We've got three labs asking for the same thing. They certify wearable assist robots, the kind strapped to an arm or leg, and have to show that the straps don't hurt the skin (clause 8 of ISO/TR 23482-1). Please design a free-standing bench that presses and rubs an instrumented cuff on a dummy limb and replays recorded wearer motions: slides, twists and tilts mixed. The limb is 90 to 115 mm across, with the 10 mm soft tissue the labs already use. Strokes are at least 30 mm along it and 40 degrees round it, one full cycle a second. It must press 60 N while rubbing with 25 N for hours, and 200 N with 60 N for a few seconds. At 200 N the limb under its tissue may move 0.2 mm at most. Log pressure at six or more places, plus total force and shear up to 200 N. Labs will also fit their own cuffs, up to 2 kg, on an ISO 9409-1-31.5-4-M5 flange.

It stands in a bay 1.5 m wide and 1.2 m deep, weighs under 250 kg, and two people roll it in. Staff work standing, worktop 900 to 1100 mm high, and need half a metre clear on the machine's side of the limb to re-wrap it. No loose cables to catch a sleeve. One 230 V socket, 1000 W. People stand right beside it, so it needs a proper emergency stop, a way to free a trapped hand once the drives are dead, and a connection for a lab's own guard.

We'll build about 20 a year. It's premium equipment, but getting the first ones into the labs matters more than shaving cost. We're a sheet-metal and machining shop: no money for tooling that serves only this product, and two fitters build one bench at a time.

The designer's answer:

**Following a wearer's motion**

The motions mix slides, twists and tilts. Two linear axes and a turntable would be stiffer and cheaper, but they can't tilt the cuff, so I need six axes. Could I buy an arm? A 2 kg arm is rated for about 20 N, and one rated for 200 N is far too big for this bench. So I build a short arm, 187 mm from shoulder to elbow and 258 mm from elbow to wrist, and size it for pushing.

In the working stance the cuff is 407 mm ahead of the arm's upright axis and 197 mm below the shoulder. The worst moment is the bottom of the stroke, 20 mm lower, on the up-stroke:

- Shoulder (J2), lasting: 60 × 0.217 + 25 × 0.407 + about 11 for the arm's estimated weight = 34 N m, against 40 rated. At 200 N with 60 N: 79 against 87.
- Elbow (J3), lasting: 60 × 0.244 + 25 × 0.222 + 2.3 = 22 N m, against 27. For seconds: 64 against 70.
- Wrist tilt (J5): only the rubbing has a lever, 137 mm. 25 × 0.137 + 0.4 = 3.8 N m against 5, and 8.6 against 11 for seconds.
- Base turn (J1): with the cuff twisted 25 degrees, the push passes 407 × sin 25° = 172 mm from the axis, and rubbing round the limb acts 407 × cos 25° − 52 = 317 mm from it. Together that is 18 N m against 24, and 53 against 54.

For rubbing along the limb, the controller will cap the cuff at 70 N with 30 N lasting, and 200 N with 75 N for seconds.

**Half a metre for the hands**

A fixed column at 407 mm leaves 407 − 58 − 52 = 297 mm beside the limb. Moving it out to 610 mm would give the room, but the shoulder's load from rubbing would grow by half. So the arm rides on a slide with 535 mm of travel. At the far end, with the arm turned away, the carriage is 711 mm from the limb.

The slide also takes the push. A belt would stretch as the force changes. The shaft of a 16 mm ball screw gives only about 0.001 mm over 160 mm at 200 N (200 × 160 / (206 000 × 201)). Its 200 W servo makes 0.64 × 2π / 0.010 × 0.9 = 360 N. The screw hangs under the worktop, away from hands and shreds of tissue. Two 20 mm posts join its nut to the carriage through a 26 mm gap closed by brushes. The rails are size 30, far above the load.

**Keeping the limb still**

If the limb stood on the sheet worktop, the sheet would flex. Rails and limb therefore share one aluminium bed, 480 × 1210 mm and 15 mm thick at its pads, which come up through windows in the worktop. It weighs about 19 kg; in steel it would be about 56. It is bolted down on both sides of the limb's foot, 83 mm inward and 107 mm outward.

The limb's post is 36 mm stainless bar. Loaded at the limb's middle, 160 mm above the collar, it bends 200 × 160³ / (3 × 193 000 × 82 400) = 0.017 mm. Foot, bed and frame add more; I estimate 0.09 mm in all, still to be tested.

The limb is a turned nylon core with 10 mm of gel and a wound dressing, 104 mm across.

**Inside the arm**

The shoulder is 68 mm wide, and an 80 mm servo won't go across it. J2 therefore gets a frameless motor straight on a 120:1 strain wave reducer. J3's servo sits midway along the upper arm and drives by belt: 0.32 × 28/21 × 100 × 0.63 = 27 N m. J1, J4 and J5 are belted too, and J6 is direct. Every motor has a brake.

The upper arm is two milled cheeks. Shoulder and elbow each turn on a reducer at one cheek and on a ball bearing of 45 mm bore at the other, so neither joint hangs from one side.

All cables run inside. Seven looms go through an energy chain under the bed and up one hollow post. In the arm they pass through hollow shafts, or lie in loops under the covers. Their squared diameters add up to 87 mm², against 14² = 196 in the post, a 44% fill. They plug in under a hatch behind the arm's base, so the arm lifts off without rewiring.

**The cuff**

Eight 14 mm film sensors lie flush in a printed nylon ring, and a strap draws its 14 mm slit shut. They read pressure only, so a six-axis sensor between flange and cuff measures total force and shear. That one is wired through a slip ring, so it doesn't depend on electronics in the cuff. The pads report by radio.

**Stopping, and letting go**

The stop button works in two channels: it takes safe torque off to all drives and drops two contactors, which cut the drives' supply and the brakes' 24 V. Two hold-to-run buttons under the console then open the brakes of arm or slide from a feed ahead of the contactors. A 24 V battery on the electrical plate keeps that feed and the drives' logic alive in a power cut. A socket at the back takes a lab's guard. A plug to bridge it would leave people beside an unguarded arm, so it gets only a dust cap, and nothing moves until a closed guard is connected. With the guard open the bench could move slowly while an enabling switch is held, but the switch doesn't slow anything by itself and the drives have only safe torque off. So four of the socket's pins stay free until the drives have a safely limited speed.

**Twenty a year without tooling**

The cabinet is laser-cut and folded steel, 1.5 mm for the skins and 2 mm for the worktop, on a welded frame of 40 × 40 × 2 mm tube. Worktop and fascia are one sheet, so there is no seam where the console slopes down. Arm links are milled from 6061, because castings would need patterns. That asks for corners a cutter can reach and for paired bearing seats bored in line. Round parts are turned. The arm's rounded covers and the cuff are sintered nylon, which gives free curves without a mould.

The fitters weld and coat the frame, put in floor, controller, shelf and wired electrical plate, then bolt on the bed. Console, worktop, rails and limb follow. The arm is built on the bench from its base outward and goes on with the carriage. The screw drive is raised from below, aligned and bolted, and can be changed the same way with the worktop on. Doors, walls and rear panel come last.

**Against the brief**

- Limb: met, 104 mm with 10 mm of gel.
- Strokes: met in the working stance, 40 mm and 50 degrees. At 100 mm/s a full cycle along the limb takes 0.8 s. Round it, 40 degrees and back in a second asks about 130 degrees a second of J4, against 324. With the slide 120 mm back the arm is nearly straight and the full downward stroke is lost.
- Tilts: to be tested. The arm has the axes, but a strapped cuff tilts only as far as the gel gives. The labs must say how far their recordings tilt. Replaying them, with slides and twists mixed in, isn't shown until they are worked through against the joints' limits.
- Pressing and rubbing: met on torque in the working stance. With arm masses still estimated, the lasting load leaves the shoulder 40 − 23 = 17 N m for the arm's weight, against about 11, and the elbow 27 − 20 = 7, against 2.3. Not shown for hours on end: how warm the motors get under their covers has to be worked out.
- Limb's give: to be tested, 0.09 mm estimated against 0.2.
- Sensing: met for places, with eight, and for total force and shear on the force sensor's rating of 300 N and 20 N m. Pressing with 200 N and rubbing with 60 N add up to 209 N. The cuff's middle lies some 65 mm ahead of the sensor, so 200 N of shear asks 200 × 0.065 = 13 N m of it; one for 8 N m would stop at about 120 N. With a lab's 2 kg cuff on 10 mm of adapter it takes 200 + 19.6 = 220 N and 220 × 0.075 = 16.5 N m. Its maker must still confirm that it reaches no more than 14 mm past the flange, as drawn. If it makes the wrist longer, the 75 N cap must come down, as it already takes 75 × 0.137 + 0.4 = 10.7 N m of the wrist tilt's 11. The pads read to 200 N, but even the most loaded see only about 3 N each at 70 N of pressing. They survive a load on one spot, but whether they can read 3 N isn't shown. Their maker must give the threshold and error there, or pads of a smaller range must go in.
- Own cuffs: partly missed. The ISO flange is there, and 2 kg held out at 0.59 m adds 12 N m to about 15 from the arm, against 40. But the force sensor is bolted to that flange, and its front plate has four M4 on 34 mm. So the bench comes with a 10 mm aluminium adapter that repeats the ISO flange in front of the sensor. Three M4 hold it, as the flange's dowel hole takes the fourth one's place. It makes the wrist's lever 147 mm, and with a 2 kg cuff the wrist tilt would take (25 + 19.6) × 0.147 + 0.4 = 7 N m, against 5. With such a cuff the controller will therefore cap lasting rubbing at (5 − 0.4) / 0.147 − 19.6 = 12 N, and the short peak at (11 − 0.4) / 0.147 − 19.6 = 52 N instead of 60. Even then the shoulder takes 200 × 0.217 + 52 × 0.417 + 11 + 8 = 84 N m for seconds against 87, and the elbow 68 against 70, so the arm's parts must be weighed first. Do the labs need all 25 N with so heavy a cuff? That takes new drives, for at least 7 N m at the wrist, 13 + (25 + 19.6) × 0.417 + 11 = 43 at the shoulder and 14.6 + (25 + 19.6) × 0.232 + 2.3 = 27.3 at the elbow, which has 27.
- Bay: the cabinet is met, 1280 mm wide and about 985 mm deep without the plugs at its back. But at the slide's far end a stretched arm could reach some 360 mm past the side, so the controller's limits will hold it in. To be tested.
- Mass: estimated at 215 kg, to be weighed.
- Rolling in: met on a level floor, on four levelling castors for 250 kg each. Even a drag of 5% is only 215 × 9.81 × 0.05 = 105 N, or 53 N a person.
- Worktop height: met, 1000 mm.
- Clear room: met, 711 mm above the low rails.
- Loose cables: met; none run outside the arm or over the worktop.
- Supply: 230 V met. The two supplies and the slide motor are rated 920 W together before losses. Below 92% efficiency they would pass 1000 W at full load, so the drives' joint power must be limited and the draw measured.
- Stop and guard connection: met in layout; the safety functions and the standard's test procedure are to be tested. A lab without a guard can't run the bench, so we must ask whether all three have one. Missed for setting up with the guard open: which drives can limit their speed safely, and how the guard tells them to, has to be worked out.
- Freeing a hand: to be tested. The brakes open with the drives dead, but how hard the joints are to push back through their reducers isn't known. In a power cut the battery feeds the release buttons and the drives' logic for 20 minutes, then switches itself off. With all brakes open that takes 2 A × 1/3 h = 0.67 Ah of its 0.8. Someone must hold the arm as its brakes open. The controller opens them in short pulses, so that the arm sinks in steps; how short has to be tested. Each step would still squeeze a hand under the arm, so the helper must be lifting it before the button is pressed.
- Cost: not costed. The arm's slim servos and reducers are built to order, which is the biggest risk to the first delivery date. Their makers must still give delivery times and say whether they charge for tooling.

**Open points**

- The model that follows has no adapter for a lab's cuff, no safely limited speed and no drives for 25 N of rubbing with a heavy cuff.
- Its release waits for the adapter to be drawn and for the labs' answer on heavy cuffs; if they need all 25 N, for the new drives too.
- It also waits for the labs' recordings to be worked through, for the force sensor's maker to confirm its length, for the pads' resolution, the motors' heat and the power limit, and for the trial of the brake pulses and of pushing the joints back.

design.py (build123d, millimetres) builds the pieces and their assembly, and ends with product, the parts list, where each made piece names the folder of its shop programs. Part 1 of 6:

FILE: design.py
"""Robot safety test bench: a six-axis arm on a driven slide rubs an instrumented cuff on a dummy limb."""
import math
from functools import cache
from typing import NamedTuple

from build123d import *


# ---------------------------------------------------------------- cabinet (x: doors to back, y: along the rails)
TOP, BOTTOM, DEPTH, HALF = 1000, 90, 905, 640  # worktop, underside, back, half the width
INNER = 610  # half the width between the side walls
SKIN, TOP_T = 1.5, 2  # sheet thicknesses; every inside bend radius is one thickness
CREST_X, NOSE_X, NOSE_TOP, NOSE_LOW, NOSE_R = 85, -66, 840, 757, 55  # console
POST_X, SILL_TOP, LEDGE_X = 15, 150, 42  # front of the corner posts, top of the sill, back of sill and console floor
STRIPE_FRONT = [(110, TOP), (110, 705), (68, 641), (68, BOTTOM)]  # edges of the red strip, as (x, z)
STRIPE_BACK = [(132, TOP), (132, 400), (86, 338), (86, BOTTOM)]
SKIRT_EDGE = [(140, BOTTOM), (184, 138)]
PANEL = (180, 861, 175, 957, 35)  # window in the side wall: x, x, z, z, corner radius
VENTS, VENT_PITCH, VENT_X, VENT_Z, VENT_L, VENT_W = 26, 25, 197, 238, 74, 8
STRIPE_STUDS = [(97, 160), (97, 300), (146, 520), (146, 930)]
PANEL_STUDS = [(x, z) for x in (250, 525, 800) for z in (162, 970)]
SKIRT_STUDS = [(x, 151) for x in (300, 580, 860)]
CHEEK_FIX, WALL_FIX = [(42, 110), (93, 850)], [(118, 110), (380, 973), (888, 300), (888, 850)]  # standoffs
DOOR_Y, DOOR_LOW, DOOR_HIGH, DOOR_T, DOOR_GAP = 574, 178, 735, 20, 3
PIVOT_X, PIVOT_Y, PIVOT_WASHER, DOOR_SWING = 10, 564, 1.6, 100  # hidden pivots
STAY_R, STAY_W, STAY_T, STAY_STUD, STAY_TAB, STAY_PAD_Z = 150, 24, 2.5, 28, 21, 166  # a quadrant on each door ends its swing on a rubber pad
LATCH_Y, LATCH_Z, LATCH_W, LATCH_H, SPINDLE_UP = 32, 470, 38, 128, 40
MULLION, DOOR_SEAL = 20, 3  # the doors squeeze a foam strip on the mullion to two thirds
SCREEN_W, SCREEN_H, SCREEN_V, SCREEN_CUT, SCREEN_STUD = 284, 198, -109, (250, 160), (134, 90)
BUTTON_V, BUTTON_D, POWER_U, PORT_U, STOP_U = -103, 22, 221, 280, 352  # on the slope: down from the crest, right of the middle

TUBE, TUBE_WALL, FRAME_TOP = 40, 2, 985  # welded frame
FRAME_FRONT, UPRIGHT_X, FRAME_BACK = 22, 98, DEPTH - TOP_T
FRAME_SLEEVE, BED_SLEEVE = (12, 2.5), (20, 4)  # welded through the tubes where screws pass: diameter, wall
SIDE_Y, BACK_X, FLOOR_Z = INNER - TUBE / 2, FRAME_BACK - TUBE / 2, BOTTOM + TUBE
BOTTOM_RAILS, FLOOR_FIX_Y = (85, 460, BACK_X), (-400, 400)
TOP_FIX_Y, TOP_FIX_Z, REAR_FIX_Z, PLATE_FIX_Z = (-450, -150, 150, 450), 972, (170, 420, 670, 920), (520, 880)
CASTOR_X, CASTOR_Y, CASTOR_HOLES, CASTOR_PLATE = (85, 780), 550, 58, 8
RIVET_NUT, RIVET_HEAD = 6, 7  # hole and countersink for a blind rivet nut M4
FAN_Y, FAN_Z, FAN_HOLES, INLET_AT, REAR_EARTH, RADIO_AT = (-250, 250), 330, 105, (-480, 220), (-430, 190), (400, 800)  # rear panel
GUARD_AT, GUARD_THREAD = (-400, 800), 16  # M12 socket in the rear panel for a lab's guard
RELEASE_AT = [(-33, -430), (-33, -370)]  # brake release buttons of slide and arm, under the console's nose
BREAKER, BREAKER_BOX, BREAKER_Y, BREAKER_UP, BREAKER_LUG = (36, 85, 70), (54, 130, 64), -184, 95, 73  # on the shelf, facing the right door
SHELF_DEEP, BREAKER_SHEET = 220, 2.5
SHELF_X, SHELF_Y, SHELF_H, CONTROLLER, COMPUTER = 400, 230, 230, (360, 400, 160), (180, 240, 70)
DIN_Z, DIN_Y, DIN_L, FILTER_AT, DRIVE_AT, DUCT_Z = 760, -220, 500, (-500, 600), (140, 740), 660  # electrical plate
PLATE_FACE, PLATE_HALF, PLATE_LIP = 752, 560, 20  # the plate faces the rear panel and turns its back on the doors
EARTH_AT, EARTH_BAR, DOOR_EARTH, WALL_EARTH, CONSOLE_EARTH, PANEL_EARTH = (-520, 720), (-300, 560), (11.5, 530), (623, 400), (28, -500), (872, 520)  # earth studs
BED_EARTH, BAR_L, BAR_PITCH = (630, -200), 110, 9  # earth screw under the bed; the earth bar's length and the pitch of its ways

# ---------------------------------------------------------------- slide and dummy
MID_X, RAIL_GAP, RAIL_Y, RAIL_L, RAIL_PITCH, RAIL_W, RAIL_H = 495, 400, 125, 880, 80, 28, 26  # size 30 profile rail
BLOCK_W, BLOCK_H, BLOCK_L, BLOCK_STEEL, BLOCK_HOLES = 60, 45, 97.4, 70, 40
STOP_W, STOP_T, STOP_H, STOP_HOLES = 70, 14, 30, 48
STOP_PAD, BUFFER_L = (22, 18), 15  # rubber pads on the far stops, and a buffer ring at the screw's fixed end
SLOT_W, SLOT_L = 70, 742
POST_WAY, BRUSH_Z, HOLDER_W, HOLDER_H = 26, 991, 20, 6  # the slot's floor roofs the ball screw, and two strip brushes close the way of the posts
CARRIAGE_Y, CARRIAGE_W, CARRIAGE_L, CARRIAGE_T, TRAVEL = -30, 460, 260, 25, (-95, 440)
ARM_Y, STRUT_PITCH, STRUT_D, STRUT_BORE, STRUT_IN = -76, 72, 20, 14, 8  # two posts join the carriage to the ball nut
STRUT_FLANGE, STRUT_FLANGE_T, STRUT_PCD, CLAMP_LUG, CLAMP_SLIT, PINCH_X = 44, 8, 32, 26, 5, 18  # bolted above, clamped below
PLUG_X, PLUG_Y, PLUG, PLUG_IN = -143, 36, (46, 20, 14.5), 6  # each half of the arm's connector, in a well of the carriage behind the base's foot
WELL = [(14, -16, 7), (14, 18, 7), (-44, 36, 12), (-58, 61, 7), (-117, 61, 4), (-117, 78, 7), (-168, 78, 7), (-168, 1, 7), (-80, 1, 12), (-56, -16, 7)]
HATCH, HATCH_T, HATCH_SCREWS = (-172, -112.3, -11, 90), 2, [(PLUG_X, -5), (PLUG_X, 84)]  # flush over the connector
CHAIN_TOP, CHAIN_R, CHAIN_W, CHAIN_H, CHAIN_END, CHAIN_MOVING, CHAIN_FIXED, CHAIN_BEND = 878, 48, 48, 24, 40, 25, 197, 280  # energy chain: upper run, bend, ends
TRAY_X, TRAY_Y = 570, (150, 500)
BED_W, BED_L, BED_BOLT_Y = 480, 1210, (-400, 0, 400)  # bolted on both bed tubes, and at each end on a side tube, which steadies the post
SCREW_X, SCREW_Z, SCREW_Y, SCREW_L, LEAD = 525, 945, -270, 775, 10  # ball screw 16 x 10
NUT_Y, NUT_L, NUT_LOW, NUT_TOP, SLIDE_MOTOR_Y, SUPPORT_HOLES = -126, 100, 918, 982, -355, 46
SWITCH_AT = [(MID_X - CLAMP_LUG - 37, y) for y in (NUT_Y + TRAVEL[0] - 2, NUT_Y + NUT_L + TRAVEL[1] + 2)]  # the nut bracket trips them 20 before the rubber
POST_Y, POST_D, POST_H, FOOT_D, FOOT_H, COLLAR_D, COLLAR_H, FOOT_PCD = -483, 36, 308, 145, 18, 84, 32, 100
POST_PAD, FOOT_RELIEF = 130, 0.5  # the foot seats on a pad of the bed alone; its rim clears the coated worktop
DUMMY_D, DUMMY_LOW, DUMMY_H, GEL, DRESSING, GEL_EDGE = 104, 129, 125, 10, 0.2, 2

# ---------------------------------------------------------------- arm (x forward, y along the pitch axes)
SHOULDER_Z, UPPER_ARM, FOREARM, FLANGE_X = 315, 187, 258, 65
J2_POSE, J3_POSE, J5_POSE = 76, 84, -70  # from upright, from straight, from straight
COLUMN_D, BASE_H, SEAM_Z, COLUMN_TOP, FOOT_T = 116, 123, 125, 222, 6
BASE_FOOT, BASE_BACK, HUMP_X, HUMP_R = (-112, 60, -64, 64), -46, -103, 45
BASE_BOLTS, BASE_DOWELS = [(30, 33), (30, -33), (-30, 45), (-30, -45)], [(0, 47), (0, -47)]
HUMP_SCREWS, J1_LEAD_HOLE = [(45, 60), (-45, 60)], (-66, 46)
J1_SEAT, J1_MOTOR, DECK_Z, J1_BEARING_Z, J1_PULLEY_BORE, KEY_WAY = 98, (-67.3, 0), 23, 20, 34, (-102.5, 8, 11.5)
GUARD, GUARD_T, GUARD_ROOM = [(-104, 31, 6), (16, 31, 10), (38, 15, 6)], 1.5, 4  # half of the plate that shuts the J1 belt off from the cables
GUARD_SCREWS, J1_BUSH = [(x, side * y) for x, y in ((33, 10), (-92, 26)) for side in (-1, 1)], (13, 20)  # the bush in it: bore, seat
J1_PIN, J1_KEY, J1_KEY_X, J1_KEY_SCREW = (-36.3, 0), (22, 8, 7), 43.3, (47, 0)  # a padded pin under the column meets a key in the base at 165 degrees
COLUMN_BORE, COLUMN_FLOOR, NECK_PCD, NECK_SCREWS = 88, 137, 97, (55, 90, 125, 235, 270, 305)
BARREL_R, LINK_HALF, GAP_HALF, CHEEK_HALF, COVER_HALF = 42, 34, 35, 50, 64
NECK, COLLAR_SCREW = (-33, 10, 28), (14, 260)  # under the shoulder covers: back, front, half width
NECK_FOOT = COLUMN_TOP + 8  # top of the shoulder's flange
THROAT, BLEND_Z, BLEND_H = (-42, 25, 34, 5), 230, 32  # over the covers: back, front, half width, fullness; drawn in at the back too, so that J2 swings 120 degrees both ways
J2_STOP_Z, J2_STOP_X, J2_STOP_W, J2_STOP_GAP = (240, 262), 36, 12, 0.3  # past each end of its range the upper arm lands on solid pads of the covers, which bear on the shoulder
J2_SEAT, STATOR_Y, BRAKE_Y, HUB_PCD, ROTOR_PCD, BRAKE_PCD, BRAKE_FLAT = 26, -2, -13, 71, 20.5, 42, 3.5
J1_BEARING, J2_BEARING, J5_BEARING, SIDE_BEARING, SIDE_BEARING_Y = (35, 47, 7), (10, 19, 5), (17, 26, 5), (45, 58, 7), -35.5
BRAKE_L, ENCODER_L, ENCODER_PCD, ENCODER_SEAT, HUB_WEB = 13, 8, 17, 3.5, 1.2  # a screw in the shaft's end holds the encoder's disc by its web
CHEEK_R, ELBOW_R, FOREARM_R = 43, 33, 35
J2_BOSS, J2_BOSS_Y, WINDOW_D, WINDOWS = 74, 53, 24, [(11, 0), (UPPER_ARM - 15.5, 0)]  # under the cheek covers
# Mastering: a pin passes through both links at J2 = 90, J3 = 90 and J5 = 0. J1 and J4 are mastered on their stops, J6 by the flange's dowel hole
MASTER_D, J2_MASTER, J3_MASTER, J5_MASTER = 4, (0, HUB_PCD / 2), (26, -20), (16, -18)
BRIDGE = [(63, -30, 12), (92, -30, 6), (140, 9, 8), (140, 30, 8), (63, 30, 12)]
BRIDGE_SCREWS, BRIDGE_DOWELS, J3_MOTOR, J3_MOTOR_Y = [(77, -23), (119, 22), (119, 6)], [(90, -23), (132, 18)], (88.9, 5), 39
NEAR_SCREWS, FAR_SCREWS = [(-8, 0), (UPPER_ARM, 0)], [(0, 0), (UPPER_ARM + 21, 0)]  # of the cheek covers
ROLL_SEAM, J4_SEAT, J4_MOTOR, J4_MOTOR_X, LEDGE_Z, BRACKET_T, BRACKET_FOOT = 182, 160, (14, -19.3), 125, -15, 2.5, (-26, -5)
LID, LID_T, LID_SCREWS, BRACKET_SCREWS = (6, 153, -29.5, 29.5, 5), 2.5, [(30, 14), (147.5, 20), (147.5, -20)], [(108, -20), (116, -20)]
J4_LUG, J4_PIN_X, J4_WEB = (40.5, 7, 3), 169.7, 6  # stop lug: root diameter, width, depth; it meets a padded dowel in the forearm
J4_TAKE_UP, J1_TUBE, J4_TUBE = 2.5, (16, 14), (9, 8)  # way of the J4 motor's bracket; steel tubes that keep the cables off the fast shafts
FORK_ROOT, FORK_TIP, FORK_R, FORK_DEEP, SLOT_HALF = ROLL_SEAM + 1 - FOREARM, 6, 27, 30, 21
CROTCH = [(-39, 13), (-56, 31)]  # bevelled so that the wrist bends 120 degrees
ROOT_SCREWS = [(y, z) for y in (-12, 12) for z in (-19.6, 19.6)]
J5_MOTOR, J5_MOTOR_Y, J5_SEAT, PIN_PCD, FORK_PEGS = (-55, 0), -28, -32, 33, [(-48, 21), (-48, -21)]
BELT_COVER_Y, CABLE_COVER_Y, BELT_COVER_SCREW, CABLE_COVER_SCREW = -46, 41, (15, 0), (26, 0)
YOKE_Y = -40  # the belt cover's screw goes into a yoke across the J5 reducer
J6_GROOVE, J6_SLOT, SENSOR_WAY = (13, 17), (9, 4, 15), (18.7, 0)  # ways of the J6 and sensor leads
SLIP_RING, SLIP_T, SLIP_PCD = (35, 57.4, 52), 1.5, 53.5  # bore, outside and back of its stator, which is screwed on a shoulder of the J6 housing
WRIST_R, WRIST_HALF, WRIST_FRONT, RING_D, RING_FRONT, J6_MOTOR_X, J6_SEAT = 26, 20, 41.5, 60, 55, 36, 43.5
ISO_PCD, SENSOR_FRONT, CUFF_PCD = 31.5, 79, 34  # tool flange ISO 9409-1-31.5-4-M5
CUFF_X, CUFF_D, CUFF_H, PAD, PADS = 137.3, 110, 55, 14, 8
SQUEEZE, CUFF_LEAD, PAD_T, PAD_PLAY, CUFF_PILOT = 0.3, 1.5, 1.2, 0.3, 12  # the cuff is drawn lightly strapped, so far into the tissue
RIBBON_Z, RIBBON_W, RIBBON_T, TAIL_W, RIBBON_OUT = 20.5, 7, 0.3, 4, 8  # the ribbons run beside the pads, and out into the pod
COVER_T, COVER_LAP = 0.8, 1  # their cover lies flush with the bore
CUFF_BORE = DUMMY_D - 2 * SQUEEZE
POD_ANGLE, POD_W, POD_FLOOR, BOARD_U, POD_TOP, POD_HOLES = 130, 46, 55.5, 62, 73, (34, 43)  # on the far side of the cuff
BOARD_W, BOARD_H, BOARD_T, PAD_PLUG, CELL_PLUG = 41, 50, 1.6, (17.5, 0), (-16, -8)
LEAD_ROOM, LEAD_ROOM_DEEP, LEAD_TURN = (11, POD_W / 2 - 2, -8, 8, 2), 3, 4.5  # the leads of the upright JST SH plug turn in a pocket of the pod's floor
SLIT, STRAP_BARS, BAR_D, STRAP_W, STRAP_T = 14, (13, 59.5), 6, 25, 1.2  # the strap draws the slit shut, 2.5 into the gel, and spans 33 over a substitute skin
FIT, GROUND, LEAD_IN = 0.03, 0.05, 0.4  # play of a pilot and of a post ground from its bar, chamfer
PRESS, JOURNAL, SLIDING, FLOAT = 0.02, 0.01, 0.01, 0.3  # a bearing has one ring tight, in its seat or on its shaft; the other slides, with end float
ALLOY, SHEET, GALVANISED, STEEL = "aluminium 6061-T6", "steel DC01", "galvanised steel DX51D", "mild steel S235"
STAINLESS, SHAFT_STEEL, NYLON, PRINTED = "stainless steel 304", "steel C45", "PA6", "PA12"
PITCH = {1.6: 0.35, 2: 0.4, 2.5: 0.45, 3: 0.5, 4: 0.7, 5: 0.8, 6: 1, 8: 1.25, 10: 1.5, 12: 1.75, 22: 1}
CLEAR = {1.6: 1.8, 2: 2.4, 2.5: 2.9, 3: 3.4, 4: 4.5, 5: 5.5, 6: 6.6, 8: 9, 10: 11, 12: 13.5}


class Reducer(NamedTuple):
    """A closed strain wave unit, housed to order for a slim arm. Its circular spline lies in the flange; the flange's input side is on z = 0, the output looks up."""
    size: int
    ratio: int
    torque: float
    grams: tuple  # housing, output, input
    od: float
    flange: float
    pcd: float
    screws: int
    body: float  # pilot below the flange
    depth: float
    nose: float  # diameter above the flange
    out_z: float
    out_d: float
    out_pcd: float
    out_screws: int
    out_m: float
    shaft: float  # input end
    shaft_z: float
    bore: float
    in_pcd: float = 0
    start: float = 0
    form: str = "cup"


J1_GEAR = Reducer(17, 100, 24, (540, 180, 264), 84, 7, 74, 12, 64, 28.5, 64, 20, 54, 40, 12, 3, 32, -35.5, 19, 25.5, form="hollow")
J2_GEAR = Reducer(20, 120, 40, (400, 270, 230), 78, 8, 71, 12, 63, 13, 63, 22, 54, 42, 8, 4, 27, -16, 0, ROTOR_PCD)
J3_GEAR = Reducer(17, 100, 31, (350, 170, 100), 60, 29, 54, 12, 47, 4, 47, 37, 40, 30, 8, 4, 8, -25.5, 0, form="high-torque cup")  # 70 N m repeated peak
J4_GEAR = Reducer(14, 80, 7.8, (165, 85, 65), 56, 6, 50, 6, 43, 17, 43, 12, 36, 27, 6, 3, 14, -30, 10, form="hollow")
J5_GEAR = Reducer(11, 100, 5, (85, 30, 12), 48, 5, 42, 4, 36, 2, 34, 13, 24, 15, 6, 2.5, 5, -11.5, 0, start=45, form="flat")
J6_GEAR = J5_GEAR._replace(ratio=50, torque=3.5, body=31, shaft=12, shaft_z=-2, bore=5 + FIT)


class Servo(NamedTuple):
    """A square servo motor. Those of the arm are built to order, short, with a thin brake and a kit encoder. Its face lies on z = 0, the shaft looks up."""
    watts: int
    torque: float
    grams: tuple  # case, rotor
    frame: float
    corner: float
    length: float
    pilot: float
    pilot_h: float
    pcd: float
    m: float
    shaft: float
    shaft_l: float
    end_m: float = 0  # thread in the shaft's end


SLIDE_SERVO = Servo(200, 0.64, (1150, 250), 60, 5, 110, 50, 3, 70, 5, 14, 30)
ARM_SERVO = Servo(100, 0.32, (500, 100), 40, 3.5, 80, 30, 2.5, 46, 4, 8, 22)
WRIST_SERVO = Servo(30, 0.095, (125, 25), 25, 3, 52, 16, 1.5, 25, 2.5, 5, 15)
J6_SERVO = WRIST_SERVO._replace(shaft_l=10, end_m=2)  # its shaft carries the wave generator


class Belt(NamedTuple):
    pitch: float
    width: float
    driver: int
    driven: int
    teeth: int
    span: float  # between the axes
    flanged: str = "motor"  # the belt is looped over this pulley, then slid on to the other, which is plain


J1_BELT, J3_BELT = Belt(3, 9, 40, 50, 90, math.hypot(*J1_MOTOR)), Belt(3, 9, 21, 28, 90, math.dist(J3_MOTOR, (UPPER_ARM, 0)))
J4_BELT, J5_BELT = Belt(2, 6, 26, 36, 55, math.hypot(*J4_MOTOR), "input"), Belt(2, 6, 20, 20, 75, math.hypot(*J5_MOTOR))
J1_BELT_Z, J3_BELT_Y, J4_BELT_X, J5_BELT_Y, FLAT = 7.5, 54.5, 135, -39.4, 0.5  # every pulley's set screw bears on a flat

# ---------------------------------------------------------------- places worked out from the sizes
RAIL_X = (MID_X - RAIL_GAP / 2, MID_X + RAIL_GAP / 2)
RAIL_HOLES = [RAIL_Y + RAIL_PITCH * k for k in range(-5, 6)]
RAIL_SCREWS = [(x, y) for x in RAIL_X for y in RAIL_HOLES]
BED_BOLTS = [(x, y) for x in RAIL_X for y in BED_BOLT_Y] + [(MID_X, side * SIDE_Y) for side in (-1, 1)]
STOPS = [(x, RAIL_Y + way * (RAIL_L + STOP_T) / 2) for x in RAIL_X for way in (-1, 1)]
STOP_SCREWS = [(x + way * STOP_HOLES / 2, y) for x, y in STOPS for way in (-1, 1)]
BLOCKS = [(x, CARRIAGE_Y + way * (CARRIAGE_L - BLOCK_L) / 2) for x in RAIL_X for way in (-1, 1)]
BLOCK_SCREWS = [(x + a * BLOCK_HOLES / 2, y + b * BLOCK_HOLES / 2) for x, y in BLOCKS for a in (-1, 1) for b in (-1, 1)]
STRUTS = [(MID_X, ARM_Y + way * STRUT_PITCH / 2) for way in (1, -1)]
HANGER_SCREWS = [(SCREW_X + way * SUPPORT_HOLES / 2, y) for y in (SLIDE_MOTOR_Y + 25, SCREW_Y - 13, SCREW_Y + SCREW_L + 10) for way in (-1, 1)]
SWITCH_SCREWS = [(x, y + way * 8) for x, y in SWITCH_AT for way in (-1, 1)]
PINCH_SCREWS = [(MID_X - PINCH_X, z) for z in (NUT_LOW + 14, NUT_TOP - 14)]
CHAIN_SEATS = (CHAIN_TOP - CHAIN_H / 2, CHAIN_TOP - CHAIN_H / 2 - 2 * CHAIN_R)  # of the moving and the fixed end
CHAIN_HOLES = [(-14, 0), (14, 0)]
CHAIN_SCREWS = [[(MID_X + x, y) for x, _ in CHAIN_HOLES] for y in (CHAIN_MOVING, CHAIN_FIXED)]
CHAIN_ARM_SCREWS = [(MID_X + way * 12, ARM_Y - 4) for way in (-1, 1)]
TRAY_SCREWS = [(TRAY_X + 16, y) for y in (TRAY_Y[0] + 30, sum(TRAY_Y) / 2, TRAY_Y[1] - 30)]
CARRIAGE_TOP = TOP + BLOCK_H + CARRIAGE_T
WELL_Z = STRUT_IN - CARRIAGE_T
PLUG_SCREWS = [(PLUG_X + way * 16, PLUG_Y - PLUG[1] - 6) for way in (-1, 1)]
ENCODER_Y = BRAKE_Y - BRAKE_L
J6_SHAFT_END = J6_MOTOR_X + J6_SERVO.shaft_l - J6_SEAT
RISE = math.atan2(TOP - NOSE_TOP, CREST_X - NOSE_X)
SLOPE_L = math.hypot(TOP - NOSE_TOP, CREST_X - NOSE_X)
SLOPE = Plane((CREST_X, 0, TOP), x_dir=(0, -1, 0), z_dir=(-math.sin(RISE), 0, math.cos(RISE)))
DECK_CREST = CREST_X + TOP_T / math.sin(RISE)
BASE = Pos(MID_X, ARM_Y, CARRIAGE_TOP) * Rot(0, 0, -90)
HEAD = BASE * Pos(0, 0, SHOULDER_Z)
UPPER = HEAD * Rot(0, J2_POSE - 90, 0)
FORE = UPPER * Pos(UPPER_ARM, 0, 0) * Rot(0, J3_POSE, 0)
FORK = FORE * Pos(FOREARM, 0, 0)
WRIST = FORK * Rot(0, J5_POSE, 0)
CUFF = WRIST * Pos(CUFF_X, 0, 0)
POD = CUFF * Rot(0, 0, POD_ANGLE)
J2_AT, J3_AT, CENTRE = (0, SHOULDER_Z), (UPPER_ARM, 0), (0, 0)

# ---------------------------------------------------------------- sketches and features
PLANES = {"x": Plane.YZ, "y": Plane.XZ, "z": Plane.XY}
WAYS = {"x": Vector(1, 0, 0), "y": Vector(0, 1, 0), "z": Vector(0, 0, 1)}


def polar(pcd, angles, centre=CENTRE, start=0):
    """Points on a bolt circle, by count or by their angles."""
    angles = [start + 360 * k / angles for k in range(angles)] if isinstance(angles, int) else angles
    return [(centre[0] + pcd / 2 * math.cos(math.radians(a)), centre[1] + pcd / 2 * math.sin(math.radians(a))) for a in angles]


def corners(width, height, centre=CENTRE):
    return [(centre[0] + a * width / 2, centre[1] + b * height / 2) for a in (-1, 1) for b in (-1, 1)]


def discs(d, centres=(CENTRE,)):
    with BuildSketch(mode=Mode.PRIVATE) as sketch:
        with Locations(*centres):
            Circle(d / 2)
    return sketch.sketch


def slots(length, width, centres, angle=0):
    with BuildSketch(mode=Mode.PRIVATE) as sketch:
        with Locations(*centres):
            SlotOverall(length, width, rotation=angle)
    return sketch.sketch


def outline(points):
    """A polygon; a point's third number rounds that corner."""
    if sum(a[0] * b[1] - b[0] * a[1] for a, b in zip(points, [*points[1:], points[0]])) < 0:
        points = points[::-1]
    with BuildSketch(mode=Mode.PRIVATE) as sketch:
        Polygon(*[p[:2] for p in points], align=None)
        for p in points:
            if len(p) > 2 and p[2]:
                fillet(sketch.vertices().sort_by_distance((p[0], p[1], 0))[0], p[2])
    return sketch.sketch


def rect(u0, u1, v0, v1, r=0):
    return outline([(u0, v0, r), (u1, v0, r), (u1, v1, r), (u0, v1, r)])


def centred(width, height, r=0, centre=CENTRE):
    return rect(centre[0] - width / 2, centre[0] + width / 2, centre[1] - height / 2, centre[1] + height / 2, r)


def hexagon(flats):
    return outline(polar(flats / math.cos(math.pi / 6), 6))


def oval(a, ra, b, rb):
    """Two circles on the first axis, at a and b, with their tangents."""
    lean = (ra - rb) / (b - a)
    up = math.sqrt(1 - lean * lean)
    p, q = (a + ra * lean, ra * up), (b + rb * lean, rb * up)
    with BuildSketch(mode=Mode.PRIVATE) as sketch:
        with BuildLine():
            Line((p[0], -p[1]), (q[0], -q[1]))
            ThreePointArc((q[0], -q[1]), (b + rb, 0), q)
            Line(q, p)
            ThreePointArc(p, (a - ra, 0), (p[0], -p[1]))
        make_face()
    return sketch.sketch


def bent(points, t=SKIN, radius=None):
    """Section of bent sheet along points on its outer face; the metal lies left of their way."""
    radius = radius or t
    ways = [(Vector(*b) - Vector(*a)).normalized() for a, b in zip(points, points[1:])]
    outer, inner = [], []
    for k, p in enumerate(points):
        a, b = ways[max(k - 1, 0)], ways[min(k, len(ways) - 1)]
        left = Vector(-a.Y - b.Y, a.X + b.X) * (t / (1 + a.dot(b)))
        turn = a.cross(b).Z
        radii = (0, 0) if abs(turn) < 1e-6 else (radius + t, radius) if turn > 0 else (radius, radius + t)
        outer.append((*p, radii[0]))
        inner.append((p[0] + left.X, p[1] + left.Y, radii[1]))
    return outline(outer + inner[::-1])


def pad(sketch, axis, start, end, mode=Mode.ADD):
    """Extrudes a sketch along x (it is drawn in y, z), y (x, z) or z (x, y), or along a plane's normal."""
    plane, way = (PLANES[axis], WAYS[axis]) if isinstance(axis, str) else (axis, axis.z_dir)
    start, end = sorted((start, end))
    extrude([face.moved(Pos(way * start) * plane.location) for face in sketch.faces()], amount=end - start, dir=way, mode=mode)


def pocket(sketch, axis, start, end):
    pad(sketch, axis, start, end, Mode.SUBTRACT)


def holes(d, centres, axis, start, end):
    pocket(discs(d, centres), axis, start, end)


def on(axis, level, centres=(CENTRE,), way=1, frame=Location()):
    """Places on a plane across that axis, with their z along it (way = 1) or against it."""
    across = WAYS["y" if axis == "x" else "x"]
    return [frame * Plane(PLANES[axis].from_local_coords((*c, 0)) + WAYS[axis] * level, across, WAYS[axis] * way).location for c in centres]


def turned(profile, axis="z", centres=(CENTRE,), mode=Mode.ADD):
    """Revolves a profile of (diameter, place along the axis) points."""
    face = Plane.XZ * outline([(p[0] / 2, *p[1:]) for p in profile]).face()
    solid = Solid.revolve(face, 360, Axis.Z)
    add([solid.moved(place) for place in on(axis, 0, centres)], mode=mode)


def seat(d, axis, mouth, floor, centres=(CENTRE,), lead=LEAD_IN):
    """A bore with a lead-in chamfer."""
    turned([(0, mouth), (d + 2 * lead, mouth), (d, mouth + math.copysign(lead, floor - mouth)), (d, floor), (0, floor)], axis, centres, Mode.SUBTRACT)


def countersunk(m, centres, axis, face, end):
    """Holes for ISO 10642 heads."""
    seat(CLEAR[m], axis, face, end, centres, (2.24 * m - CLEAR[m]) / 2)


def rim(part, axis, level):
    """The outer edges of the face at that level."""
    return max((f for f in part.faces().filter_by(GeomType.PLANE) if abs(f.center().dot(WAYS[axis]) - level) < 1e-3 and abs(f.normal_at().dot(WAYS[axis])) > 0.99), key=lambda f: f.area).outer_wire().edges()


def mirrored(part):
    with BuildPart() as other:
        mirror(part, about=Plane.XZ)
    return other.part


def flange_holes(gear, centre=CENTRE):
    return polar(gear.pcd, gear.screws, centre, gear.start)


def output_holes(gear, centre=CENTRE):
    return polar(gear.out_pcd, gear.out_screws, centre)


def input_holes(gear):
    return polar(gear.in_pcd, 6, start=30)


def motor_holes(servo, centre=CENTRE):
    return polar(servo.pcd, 4, centre, 45)


def motor_slots(servo, centre, axis, start, end):
    """Slots for a motor's pilot and screws, along which its belt is tightened."""
    pocket(slots(servo.pilot + 2.5, servo.pilot + 0.5, [centre]), axis, start, end)
    pocket(slots(CLEAR[servo.m] + 2, CLEAR[servo.m], motor_holes(servo, centre)), axis, start, end)


# ================================================================ arm: base and turret
def make_base():
    gear, (_, outside, width) = J1_GEAR, J1_BEARING
    with BuildPart() as base:
        pad(rect(*BASE_FOOT, 4), "z", 0, FOOT_T)
        pad(discs(COLUMN_D) & rect(0, COLUMN_D, -COLUMN_D, COLUMN_D), "z", FOOT_T, BASE_H)
        pad(rect(BASE_BACK, 0, -COLUMN_D / 2, COLUMN_D / 2), "z", FOOT_T, BASE_H)
        deck = [(BASE_BACK + 1, 44), (BASE_BACK, 44), (BASE_BACK, 32, 10.5), (HUMP_X + 5, 32, 12)]  # carries the J1 motor
        pad(outline(deck + [(p[0], -p[1], *p[2:]) for p in deck[::-1]]), "z", FOOT_T, DECK_Z)
        pocket(rect(-93, 28, -28, 28, 14), "z", 0, DECK_Z - 5)  # belt
        pocket(rect(KEY_WAY[0], -80, -KEY_WAY[1] / 2, KEY_WAY[1] / 2, 3.5), "z", 0, KEY_WAY[2])  # a straight key reaches both pulleys' set screws from the back
        motor_slots(ARM_SERVO, J1_MOTOR, "z", DECK_Z - 5, DECK_Z)
        seat(gear.od + 1, "z", BASE_H, J1_SEAT)
        seat(gear.body + FIT, "z", J1_SEAT, J1_SEAT - 30)
        holes(gear.body - 2, [CENTRE], "z", J1_SEAT - 30, J1_BEARING_Z + width)
        seat(outside + SLIDING, "z", J1_BEARING_Z + width, J1_BEARING_Z - FLOAT)  # bearing 61807
        holes(outside - 3, [CENTRE], "z", J1_BEARING_Z, 0)
        holes(3, flange_holes(gear), "z", J1_SEAT, J1_SEAT - 8)
        pocket(slots(J1_KEY[0] + FIT, J1_KEY[1] + FIT, [(J1_KEY_X, 0)]), "z", BASE_H - J1_KEY[2], BASE_H)
        holes(3, [J1_KEY_SCREW], "z", BASE_H - J1_KEY[2], BASE_H - J1_KEY[2] - 8)
        holes(8, BASE_BOLTS, "z", 0, 21)
        holes(6 + FIT, BASE_DOWELS, "z", 0, 11)
        holes(3, GUARD_SCREWS, "z", 0, 7)
        seat(12, "z", 0, FOOT_T, [J1_LEAD_HOLE], 1)
        holes(4, HUMP_SCREWS, "x", BASE_BACK, BASE_BACK + 11)
    return base.part


def guard_outline():
    return outline(GUARD + [(x, -y, r) for x, y, r in GUARD[::-1]])


def make_j1_belt_guard():
    with BuildPart() as guard:
        pad(guard_outline(), "z", -GUARD_T, 0)
        holes(J1_BUSH[1], [CENTRE], "z", -GUARD_T, 0)
        holes(CLEAR[3], GUARD_SCREWS, "z", -GUARD_T, 0)
    return guard.part


def hump(wall):
    with BuildPart() as body:
        pad(outline([(HUMP_X + wall, FOOT_T), (BASE_BACK, FOOT_T), (BASE_BACK, BASE_H - wall), (HUMP_X + wall, BASE_H - wall, HUMP_R - wall)]), "y", wall - COLUMN_D / 2, COLUMN_D / 2 - wall)
        sides = rim(body, "y", wall - COLUMN_D / 2) + rim(body, "y", COLUMN_D / 2 - wall)
        fillet([e for e in sides if e.center().Z > FOOT_T + 1 and e.center().X < BASE_BACK - 1], 6 - wall)
    return body.part


def make_base_cover():
    with BuildPart() as cover:
        add(hump(0))
        add(hump(2.5), mode=Mode.SUBTRACT)
        pad(discs(12, HUMP_SCREWS), "x", HUMP_X + 1, BASE_BACK)
        holes(8, HUMP_SCREWS, "x", HUMP_X, BASE_BACK - 3)
        holes(CLEAR[4], HUMP_SCREWS, "x", BASE_BACK - 3, BASE_BACK)
    return cover.part


def make_j1_input_shaft():
    gear, (bore, _, width) = J1_GEAR, J1_BEARING
    top, shoulder, hub = J1_SEAT + gear.shaft_z, J1_BEARING_Z + width, J1_PULLEY_BORE - FIT
    end, step = (J1_BELT_Z + way * (J1_BELT.width + 1) / 2 for way in (-1, 1))
    with BuildPart() as shaft:
        turned([(17.6, end), (hub - 0.8, end), (hub, end + 0.4), (hub, step), (bore - FIT, step), (bore - FIT, J1_BEARING_Z - 1), (bore + JOURNAL, J1_BEARING_Z - 0.5), (bore + JOURNAL, shoulder), (38, shoulder), (38, top + 2),
                (gear.shaft + FIT + 0.8, top + 2), (gear.shaft + FIT, top + 1.6), (gear.shaft + FIT, top), (17.6, top)])
        pocket(rect(J1_PULLEY_BORE / 2 - FLAT, bore, -10, 10), "z", 0, J1_BELT_Z + 4)
        holes(6, input_holes(gear), "z", 0, top - 10)
        holes(CLEAR[3], input_holes(gear), "z", top - 10, top)
    return shaft.part


def make_j1_cable_tube():  # it ends below the input shaft, just over the standing bush
    with BuildPart() as tube:
        pad(discs(J1_TUBE[0] - GROUND) - discs(J1_TUBE[1]), "z", 2, COLUMN_FLOOR)
    return tube.part


def make_column():
    gear = J1_GEAR
    out = J1_SEAT + gear.out_z
    with BuildPart() as column:
        turned([(J1_TUBE[0], out), (gear.out_d + FIT, out), (gear.out_d + FIT, out - 0.8), (60, out - 0.8), (60, SEAM_Z), (COLUMN_D - 1, SEAM_Z), (COLUMN_D, SEAM_Z + 0.5), (COLUMN_D, COLUMN_TOP),
                (COLUMN_BORE + 1, COLUMN_TOP), (COLUMN_BORE, COLUMN_TOP - 0.5), (COLUMN_BORE, COLUMN_FLOOR), (J1_TUBE[0], COLUMN_FLOOR)])
        holes(CLEAR[3], output_holes(gear), "z", out, COLUMN_FLOOR)
        holes(4, polar(NECK_PCD, NECK_SCREWS), "z", COLUMN_TOP, COLUMN_TOP - 12)
        holes(8 - PRESS, [J1_PIN], "z", SEAM_Z, COLUMN_FLOOR)
    return column.part


def make_shoulder():
    gear, (back, front, half), foot, pilot = J2_GEAR, NECK, NECK_FOOT, COLUMN_BORE - 0.1
    with BuildSketch() as side:
        add(rect(-50, 50, COLUMN_TOP, foot))
        add(rect(back, front, foot, SHOULDER_Z))
        add(discs(2 * BARREL_R, [J2_AT]))
        fillet([v for v in side.vertices() if v.X in (back, front) or foot + 1 < v.Y < SHOULDER_Z - 1], 8.5)
    with BuildPart() as head:
        pad(side.sketch & rect(-45, 45, foot, SHOULDER_Z + BARREL_R + 1), "y", -half, half)
        pad(discs(2 * BARREL_R, [J2_AT]), "y", -LINK_HALF, LINK_HALF)
        turned([(0, COLUMN_TOP - 4), (pilot - 0.8, COLUMN_TOP - 4), (pilot, COLUMN_TOP - 3.6), (pilot, COLUMN_TOP), (COLUMN_D - 6, COLUMN_TOP), (COLUMN_D - 6, foot), (0, foot)])
        holes(gear.od + 0.5, [J2_AT], "y", LINK_HALF, J2_SEAT)
        seat(gear.body + FIT, "y", J2_SEAT, J2_SEAT - gear.depth, [J2_AT])
        seat(60 + 2 * FIT, "y", J2_SEAT - gear.depth, STATOR_Y, [J2_AT])  # stator, bonded
        holes(57.5, [J2_AT], "y", STATOR_Y, BRAKE_Y + 6)
        seat(J2_BEARING[1] + SLIDING, "y", BRAKE_Y + 6, BRAKE_Y, [J2_AT])  # bearing 6800
        holes(64, [J2_AT], "y", BRAKE_Y, 3 - LINK_HALF)
        seat(78, "y", -LINK_HALF, 3 - LINK_HALF, [J2_AT])
        holes(3, flange_holes(gear, J2_AT), "y", J2_SEAT, J2_SEAT - 9)
        holes(3, polar(HUB_PCD, 6, J2_AT), "y", 3 - LINK_HALF, 12 - LINK_HALF)
        holes(MASTER_D, [(J2_MASTER[0], SHOULDER_Z + J2_MASTER[1])], "y", 3 - LINK_HALF, 9 - LINK_HALF)
        holes(2.5, polar(BRAKE_PCD, 3, J2_AT, 90), "y", BRAKE_Y, BRAKE_Y + 6)
        pocket(rect(back + 5, front - 5, 4 - half, half - 4, 8.5), "z", COLUMN_TOP - 4, 268)
        pocket(rect(back + 5, front - 5, 4 - half, -6.9, 8.5), "z", 268, 292)  # cable way
        holes(CLEAR[4], polar(NECK_PCD, NECK_SCREWS), "z", COLUMN_TOP, foot)
        holes(3, [COLLAR_SCREW, (-COLLAR_SCREW[0], COLLAR_SCREW[1])], "x", back, back + 6)
    return head.part


def shoulder_skin(wall):
    """The shoulder flows from the round column into the flat-sided neck."""
    sections, turns, radius = [], [math.radians(a) for a in range(0, 360, 9)], COLUMN_D / 2
    for z in range(COLUMN_TOP - 4, 303, 4):
        part = min(max((z - BLEND_Z) / BLEND_H, 0), 1)
        back, front, half, full = [a + (b - a) * part ** 2 * (3 - 2 * part) for a, b in zip((-radius, radius, radius, 2), THROAT)]
        lean = wall * (1 + 3 * part * (1 - part))
        long, wide = (front - back) / 2 - lean, half - lean
        reach = [(abs(math.cos(t) / long) ** full + abs(math.sin(t) / wide) ** full) ** (-1 / full) for t in turns]
        points = [((front + back) / 2 + r * math.cos(t), r * math.sin(t), z) for r, t in zip(reach, turns)]
        sections.append(Wire([Edge.make_spline(points, periodic=True, parameters=list(range(len(points) + 1)))]))
    return Solid.make_loft(sections)


@cache
def make_far_shoulder_cover():
    (low, high), front, foot = J2_STOP_Z, NECK[1] + J2_STOP_GAP, NECK_FOOT + J2_STOP_GAP
    with BuildPart() as room:
        add(shoulder_skin(2))
        pocket(rect(-COLUMN_D, NECK[0], low, high), "y", -J2_STOP_W, J2_STOP_W)
        pocket(outline([(front, low), (J2_STOP_X, low), (J2_STOP_X, foot), (COLUMN_D, foot), (COLUMN_D, high), (front, high)]), "y", -J2_STOP_W, J2_STOP_W)
    with BuildPart() as cover:
        add(shoulder_skin(0))
        pad(rect(-COLUMN_D, COLUMN_D, 0.1, COLUMN_D), "z", COLUMN_TOP, 296, Mode.INTERSECT)
        add(room.part, mode=Mode.SUBTRACT)
        pad(discs(10, [COLLAR_SCREW]), "x", -41, NECK[0])
        pocket(discs(2 * BARREL_R + 0.6, [J2_AT]), "y", -COLUMN_D, COLUMN_D)
        holes(6.2, [COLLAR_SCREW], "x", -COLUMN_D, NECK[0] - 4)
        holes(CLEAR[3], [COLLAR_SCREW], "x", NECK[0] - 4, NECK[0])
    return cover.part


def make_near_shoulder_cover():
    return mirrored(make_far_shoulder_cover())


def make_j2_rotor_shaft():
    end = J2_SEAT + J2_GEAR.shaft_z
    pilot, tip = J2_GEAR.shaft + FIT, ENCODER_Y - ENCODER_SEAT
    with BuildPart() as shaft:
        turned([(0, end), (pilot, end), (pilot, end + 1.5), (35, end + 1.5), (35, STATOR_Y + 10), (33 - FIT, STATOR_Y + 10), (33 - FIT, STATOR_Y - 0.6), (32.2, STATOR_Y - 1), (12, STATOR_Y - 1),
                (12, BRAKE_Y + 6), (10 + JOURNAL, BRAKE_Y + 6), (10 + JOURNAL, BRAKE_Y + 0.4), (9.2, BRAKE_Y), (8 - FIT, BRAKE_Y), (8 - FIT, ENCODER_Y), (6 - FIT, ENCODER_Y), (6 - FIT, tip + 0.4), (5.2, tip), (0, tip)], "y")
        pocket(rect(BRAKE_FLAT, 5, -5, 5), "y", ENCODER_Y, BRAKE_Y - 0.4)  # drives the brake's hub, which slides on it
        holes(2.5, [CENTRE], "y", tip, tip + 9)
        holes(6, input_holes(J2_GEAR), "y", STATOR_Y - 1, end - 8)
        holes(CLEAR[3], input_holes(J2_GEAR), "y", end - 8, end)
    return shaft.part


def make_j2_hub():
    bore, _, width = SIDE_BEARING
    inside, end = 3 - LINK_HALF, SIDE_BEARING_Y - width
    with BuildPart() as hub:
        turned([(47, inside), (78 - FIT, inside), (78 - FIT, -LINK_HALF), (bore + 3, -LINK_HALF), (bore + 3, SIDE_BEARING_Y), (bore + JOURNAL, SIDE_BEARING_Y), (bore + JOURNAL, end + 0.4), (bore - 0.8, end), (39, end), (39, inside - 4)], "y")
        countersunk(3, polar(HUB_PCD, 6), "y", -LINK_HALF, inside)
        holes(CLEAR[MASTER_D], polar(HUB_PCD, 6, start=30), "y", -LINK_HALF, inside)  # one of them passes the mastering pin
    return hub.part


# ================================================================ arm: upper arm and forearm
def cheek_outline(inset=0):
    with BuildSketch(mode=Mode.PRIVATE) as sketch:
        add(oval(0, ELBOW_R - inset, UPPER_ARM, ELBOW_R - inset))
        add(discs(2 * (CHEEK_R - inset)))
        fillet([v for v in sketch.vertices() if 10 < v.X < CHEEK_R and abs(v.Y) > 1], 30 + inset)
    return sketch.sketch


def make_drive_cheek():
    out = J2_SEAT + J2_GEAR.out_z
    with BuildPart() as cheek:
        pad(cheek_outline(), "y", GAP_HALF, CHEEK_HALF)
        pad(outline(BRIDGE), "y", -GAP_HALF, GAP_HALF)
        pad(discs(J2_BOSS), "y", CHEEK_HALF, J2_BOSS_Y)
        holes(J2_GEAR.od + 0.5, [CENTRE], "y", GAP_HALF, J2_SEAT + J2_GEAR.flange + 4)
        holes(J2_GEAR.nose + 2, [CENTRE], "y", GAP_HALF, out - 1.5)
        seat(J2_GEAR.out_d + FIT, "y", out - 1.5, out)
        holes(CLEAR[4], output_holes(J2_GEAR), "y", out, J2_BOSS_Y)
        pocket(centred(44.5, 43, 8.5, J3_MOTOR), "y", -GAP_HALF, J3_MOTOR_Y)
        pocket(rect(42, 152, -28, 29, 8.5), "y", J3_MOTOR_Y + 5, CHEEK_HALF)  # belt
        pocket(rect(135, UPPER_ARM + 16, -16, 16, 15.9), "y", J3_MOTOR_Y + 5, CHEEK_HALF)
        motor_slots(ARM_SERVO, J3_MOTOR, "y", J3_MOTOR_Y, J3_MOTOR_Y + 5)
        seat(J3_GEAR.body + FIT, "y", GAP_HALF, GAP_HALF + J3_GEAR.depth + 0.5, [J3_AT])
        holes(14, [J3_AT], "y", GAP_HALF, CHEEK_HALF)
        holes(3, flange_holes(J3_GEAR, J3_AT), "y", GAP_HALF, GAP_HALF + 7.5)
        holes(5, BRIDGE_SCREWS, "y", -GAP_HALF, 14 - GAP_HALF)
        holes(5, BRIDGE_DOWELS, "y", -GAP_HALF, 7 - GAP_HALF)
        holes(3, FAR_SCREWS, "y", J2_BOSS_Y, CHEEK_HALF - 9)
    return cheek.part

def make_cable_cheek():
    _, outside, width = SIDE_BEARING
    floor = -GAP_HALF - 6
    with BuildPart() as cheek:
        pad(cheek_outline(), "y", -CHEEK_HALF, -GAP_HALF)
        seat(outside + SLIDING, "y", -GAP_HALF, SIDE_BEARING_Y - width - FLOAT, [CENTRE, J3_AT])
        holes(outside - 4, [CENTRE, J3_AT], "y", SIDE_BEARING_Y - width, 5 - CHEEK_HALF)
        holes(WINDOW_D, WINDOWS, "y", -CHEEK_HALF, -GAP_HALF - width)  # for the cables
        holes(MASTER_D, [J2_MASTER, (UPPER_ARM + J3_MASTER[1], -J3_MASTER[0])], "y", -CHEEK_HALF, -GAP_HALF)
        pocket(rect(36, 152, -29.5, 29.5, 8.5), "y", -CHEEK_HALF, floor)
        pocket(centred(44.5, 43, 8.5, J3_MOTOR), "y", floor, -GAP_HALF)
        holes(CLEAR[5], BRIDGE_SCREWS, "y", floor, -GAP_HALF)
        holes(5 + FIT, BRIDGE_DOWELS, "y", floor, -GAP_HALF)
        holes(3, NEAR_SCREWS, "y", -CHEEK_HALF, 5 - CHEEK_HALF)
    return cheek.part


def crown(wall):
    """A cheek cover's body: flat along the arm, falling away over the shoulder, with round edges."""
    top = COVER_HALF - wall
    with BuildSketch() as plan:
        with BuildLine():
            Polyline((-60, top - 9), (-60, CHEEK_HALF - 5), (240, CHEEK_HALF - 5), (240, top), (30, top))
            TangentArc((30, top), (-60, top - 9), tangent=(-1, 0))
        make_face()
    with BuildPart() as body:
        pad(cheek_outline(wall), "y", CHEEK_HALF, top + 1)
        pad(plan.sketch, "z", -60, 60, Mode.INTERSECT)
        back = [f for f in body.faces() if f.normal_at().Y > 0.9]
        fillet([e for f in back for e in f.edges() if sum(e in g.edges() for g in back) == 1], 4 - wall)
    return body.part


def crown_at(x):
    return COVER_HALF - max(30 - x, 0) ** 2 / 900


FAR_FEET, NEAR_FEET, COVER_GRIP = (J2_BOSS_Y, CHEEK_HALF), (CHEEK_HALF, CHEEK_HALF), 5  # where the covers' bosses stand


def cheek_cover(screws, feet):
    with BuildPart() as cover:
        add(crown(0))
        add(crown(2.2), mode=Mode.SUBTRACT)
        for place, foot in zip(screws, feet):
            pad(discs(10, [place]), "y", foot, crown_at(place[0]) - 1.2)
            holes(6, [place], "y", foot + COVER_GRIP, COVER_HALF)
        holes(CLEAR[3], screws, "y", CHEEK_HALF, COVER_HALF)
    return cover.part


def make_drive_cheek_cover():
    return cheek_cover(FAR_SCREWS, FAR_FEET)


def make_cable_cheek_cover():
    return mirrored(cheek_cover(NEAR_SCREWS, NEAR_FEET))


def make_forearm():
    out, (bore, _, width) = GAP_HALF - J3_GEAR.out_z, SIDE_BEARING
    end, floor, heads, wide = SIDE_BEARING_Y - width, FOREARM_R - 4, GAP_HALF - J3_GEAR.flange - 4, J4_MOTOR[0] + WRIST_SERVO.frame / 2 + J4_TAKE_UP
    with BuildPart() as arm:
        pad(discs(2 * FOREARM_R) + rect(0, ROLL_SEAM, -FOREARM_R, FOREARM_R), "y", -LINK_HALF, LINK_HALF)
        fillet([e for e in rim(arm, "y", -LINK_HALF) + rim(arm, "y", LINK_HALF) if e.center().X < ROLL_SEAM - 1], 4)
        turned([(0, -LINK_HALF), (bore + 3, -LINK_HALF), (bore + 3, SIDE_BEARING_Y), (bore + JOURNAL, SIDE_BEARING_Y), (bore + JOURNAL, end + 0.4), (bore - 0.8, end), (0, end)], "y")
        holes(J3_GEAR.od + 1.5, [CENTRE], "y", LINK_HALF, heads)
        holes(J3_GEAR.nose + 2, [CENTRE], "y", heads, out + 1.5)
        seat(J3_GEAR.out_d + FIT, "y", out + 1.5, out)
        holes(38, [CENTRE], "y", end, out - 6)
        holes(CLEAR[4], output_holes(J3_GEAR), "y", out - 6, out)
        pocket(rect(*LID), "z", -FOREARM_R, LID_T - FOREARM_R)
        pocket(rect(42, 142, -27.5, wide, 8.5), "z", -FOREARM_R, LEDGE_Z)
        pocket(outline([(42, -27.5, 8.5), (100, -27.5, 8.5), (100, -14, 3), (142, -14, 8.5), (142, wide, 8.5), (42, wide, 8.5)]), "z", LEDGE_Z, floor)
        pocket(rect(10, 60, -27.5, -9.5, 8.5), "z", -FOREARM_R, 10)  # cable way from the elbow
        holes(3, LID_SCREWS, "z", LID_T - FOREARM_R, LID_T + 8 - FOREARM_R)
        holes(3, BRACKET_SCREWS, "z", LEDGE_Z, LEDGE_Z + 8)
        seat(58, "x", ROLL_SEAM, J4_SEAT, lead=0.8)
        seat(J4_GEAR.body + FIT, "x", J4_SEAT, J4_BELT_X - 5)
        holes(3, flange_holes(J4_GEAR), "x", J4_SEAT, J4_SEAT - 9)
        holes(5 - PRESS, [(J4_PIN_X, 0)], "z", -FOREARM_R, -25)
        holes(MASTER_D, [J3_MASTER], "y", -LINK_HALF, 4.5 - LINK_HALF)
    return arm.part


def make_forearm_lid():
    with BuildPart() as lid:
        pad(rect(LID[0] + 0.3, LID[1] - 0.3, LID[2] + 0.3, LID[3] - 0.3, LID[4]), "z", -FOREARM_R, LID_T - FOREARM_R)
        countersunk(3, LID_SCREWS, "z", -FOREARM_R, LID_T - FOREARM_R)
    return lid.part


def make_j4_motor_bracket():
    t, low, edge, (near, far) = BRACKET_T, 3.2 - FOREARM_R, J4_MOTOR[0] + WRIST_SERVO.frame / 2, BRACKET_FOOT
    root = LEDGE_Z - 2 * t  # where the bend begins
    with BuildPart() as bracket:
        pad(outline([(near, low), (edge, low), (edge, -6.5, 2), (-2, -6.5, 2), (-2, root - t, 1.4), (far, root - t, 1.4), (far, root), (near, root)]), "x", J4_MOTOR_X, J4_MOTOR_X + t)
        pad(bent([(J4_MOTOR_X + t, root - t), (J4_MOTOR_X + t, LEDGE_Z), (103, LEDGE_Z)], t), "y", near, far)
        holes(WRIST_SERVO.pilot + 0.3, [J4_MOTOR], "x", J4_MOTOR_X, J4_MOTOR_X + t)
        holes(CLEAR[2.5], motor_holes(WRIST_SERVO, J4_MOTOR), "x", J4_MOTOR_X, J4_MOTOR_X + t)
        pocket(slots(CLEAR[3] + 1.5 + J4_TAKE_UP, CLEAR[3], [(x, y + (1.5 - J4_TAKE_UP) / 2) for x, y in BRACKET_SCREWS], 90), "z", LEDGE_Z - t, LEDGE_Z)
    return bracket.part


# ================================================================ arm: wrist
def make_j4_shaft():  # hollow and stepped
    out, root, pilot, (hub, width, depth) = J4_SEAT + J4_GEAR.out_z, ROLL_SEAM + 1, J4_GEAR.out_d + FIT, J4_LUG
    with BuildSketch() as lug:
        add(discs(hub) + rect(-width / 2, width / 2, 0, 40))
        fillet([v for v in lug.vertices() if 1 < v.Y < hub / 2 and abs(v.X) > 1], 4.5)
    with BuildPart() as shaft:
        turned([(J4_TUBE[0], out), (pilot, out), (pilot, out - 1.1), (pilot + 0.8, out - 1.5), (56.6, out - 1.5), (57.6, out - 1), (57.6, out + 3), (54.6, out + 3), (54.6, out + 5.8), (57.6, out + 5.8),
                (57.6, root), (37.9, root), (37.9, root + 1.6), (37.1, root + 2), (34, root + 2), (34, out + J4_WEB), (J4_TUBE[0], out + J4_WEB)], "x")
        pocket(discs(70) - lug.sketch, "x", out - 1.5, out - 1.5 + depth)
        holes(CLEAR[3], output_holes(J4_GEAR), "x", out, out + J4_WEB)
        holes(4, ROOT_SCREWS, "x", out - 1.5, root)
    return shaft.part


def make_j4_cable_tube():
    with BuildPart() as tube:
        pad(discs(J4_TUBE[0] - GROUND) - discs(J4_TUBE[1]), "x", J4_MOTOR_X + 2, J4_SEAT + J4_GEAR.out_z + J4_WEB)
    return tube.part


def make_fork():
    gear, bay = J5_GEAR, rect(FORK_ROOT + 2.5, J5_MOTOR[0] + 13.5, -13.5, 13.5, 6.5)
    with BuildPart() as fork:
        pad(oval(FORK_ROOT, FORK_DEEP, FORK_TIP, FORK_R) & rect(FORK_ROOT, 50, -50, 50), "y", -LINK_HALF, LINK_HALF)
        pocket(outline([*CROTCH, (50, CROTCH[1][1]), (50, -CROTCH[1][1]), *[(x, -z) for x, z in CROTCH[::-1]]]), "y", -SLOT_HALF, SLOT_HALF)
        holes(gear.od + 0.5, [CENTRE], "y", -LINK_HALF, J5_SEAT + gear.flange)
        seat(gear.nose + FIT, "y", J5_SEAT + gear.flange, -SLOT_HALF)
        holes(3, flange_holes(gear), "y", J5_SEAT, -SLOT_HALF)
        pocket(bay, "y", J5_MOTOR_Y, LINK_HALF)
        pocket(bay, "y", -LINK_HALF, J5_MOTOR_Y - 3)
        motor_slots(WRIST_SERVO, J5_MOTOR, "y", J5_MOTOR_Y - 3, J5_MOTOR_Y)
        pocket(discs(42) + rect(-56, 0, -13.5, 13.5), "y", SLOT_HALF + 5, LINK_HALF)  # cable way
        seat(27, "y", SLOT_HALF + 5, SLOT_HALF)
        holes(2.5, polar(PIN_PCD, 3), "y", SLOT_HALF, SLOT_HALF + 5)
        holes(3, [CABLE_COVER_SCREW], "y", SLOT_HALF, LINK_HALF)
        holes(MASTER_D, [J5_MASTER], "y", SLOT_HALF, LINK_HALF)
        for side in (-1, 1):
            holes(3.3, FORK_PEGS, "y", side * LINK_HALF, side * (LINK_HALF - 4))
        seat(38, "x", FORK_ROOT, FORK_ROOT + 3.5)
        holes(CLEAR[4], ROOT_SCREWS, "x", FORK_ROOT, FORK_ROOT + 7)
        holes(7.5, ROOT_SCREWS, "x", FORK_ROOT + 7, CROTCH[0][0])
    return fork.part


def fork_cover(outside, screw, foot):
    side = math.copysign(1, outside)
    face, shape = side * LINK_HALF, lambda inset: oval(-46, 28.5 - inset, FORK_TIP, FORK_R - inset)
    with BuildPart() as room:
        pad(shape(2), "y", face, outside - 2 * side)
        fillet(rim(room, "y", outside - 2 * side), 2.5)
    with BuildPart() as cover:
        pad(shape(0), "y", face, outside)
        fillet(rim(cover, "y", outside), 4.5)
        add(room.part, mode=Mode.SUBTRACT)
        pad(discs(6.6, FORK_PEGS), "y", face, outside - side)
        pad(discs(6.6, [screw]), "y", foot, outside - side)
        pad(discs(3, FORK_PEGS), "y", face - 3 * side, face)
        countersunk(3, [screw], "y", outside, face)
    return cover.part


def make_fork_belt_cover():
    return fork_cover(BELT_COVER_Y, BELT_COVER_SCREW, YOKE_Y)


def make_fork_cable_cover():
    return fork_cover(CABLE_COVER_Y, CABLE_COVER_SCREW, LINK_HALF)


YOKE_SCREWS, J5_SCREWS = ([p for p in flange_holes(J5_GEAR) if way * p[0] > 0] for way in (1, -1))


def make_cover_yoke():
    with BuildPart() as yoke:
        pad(centred(7, 37, 3, BELT_COVER_SCREW) & discs(J5_GEAR.od), "y", YOKE_Y, J5_SEAT)
        pocket(discs(J5_GEAR.body + 0.6) + rect(0, 30, -9, 9), "y", J5_SEAT - J5_GEAR.depth - 1, J5_SEAT)
        holes(CLEAR[3], YOKE_SCREWS, "y", YOKE_Y, J5_SEAT)
        holes(3, [BELT_COVER_SCREW], "y", YOKE_Y, J5_SEAT)
    return yoke.part
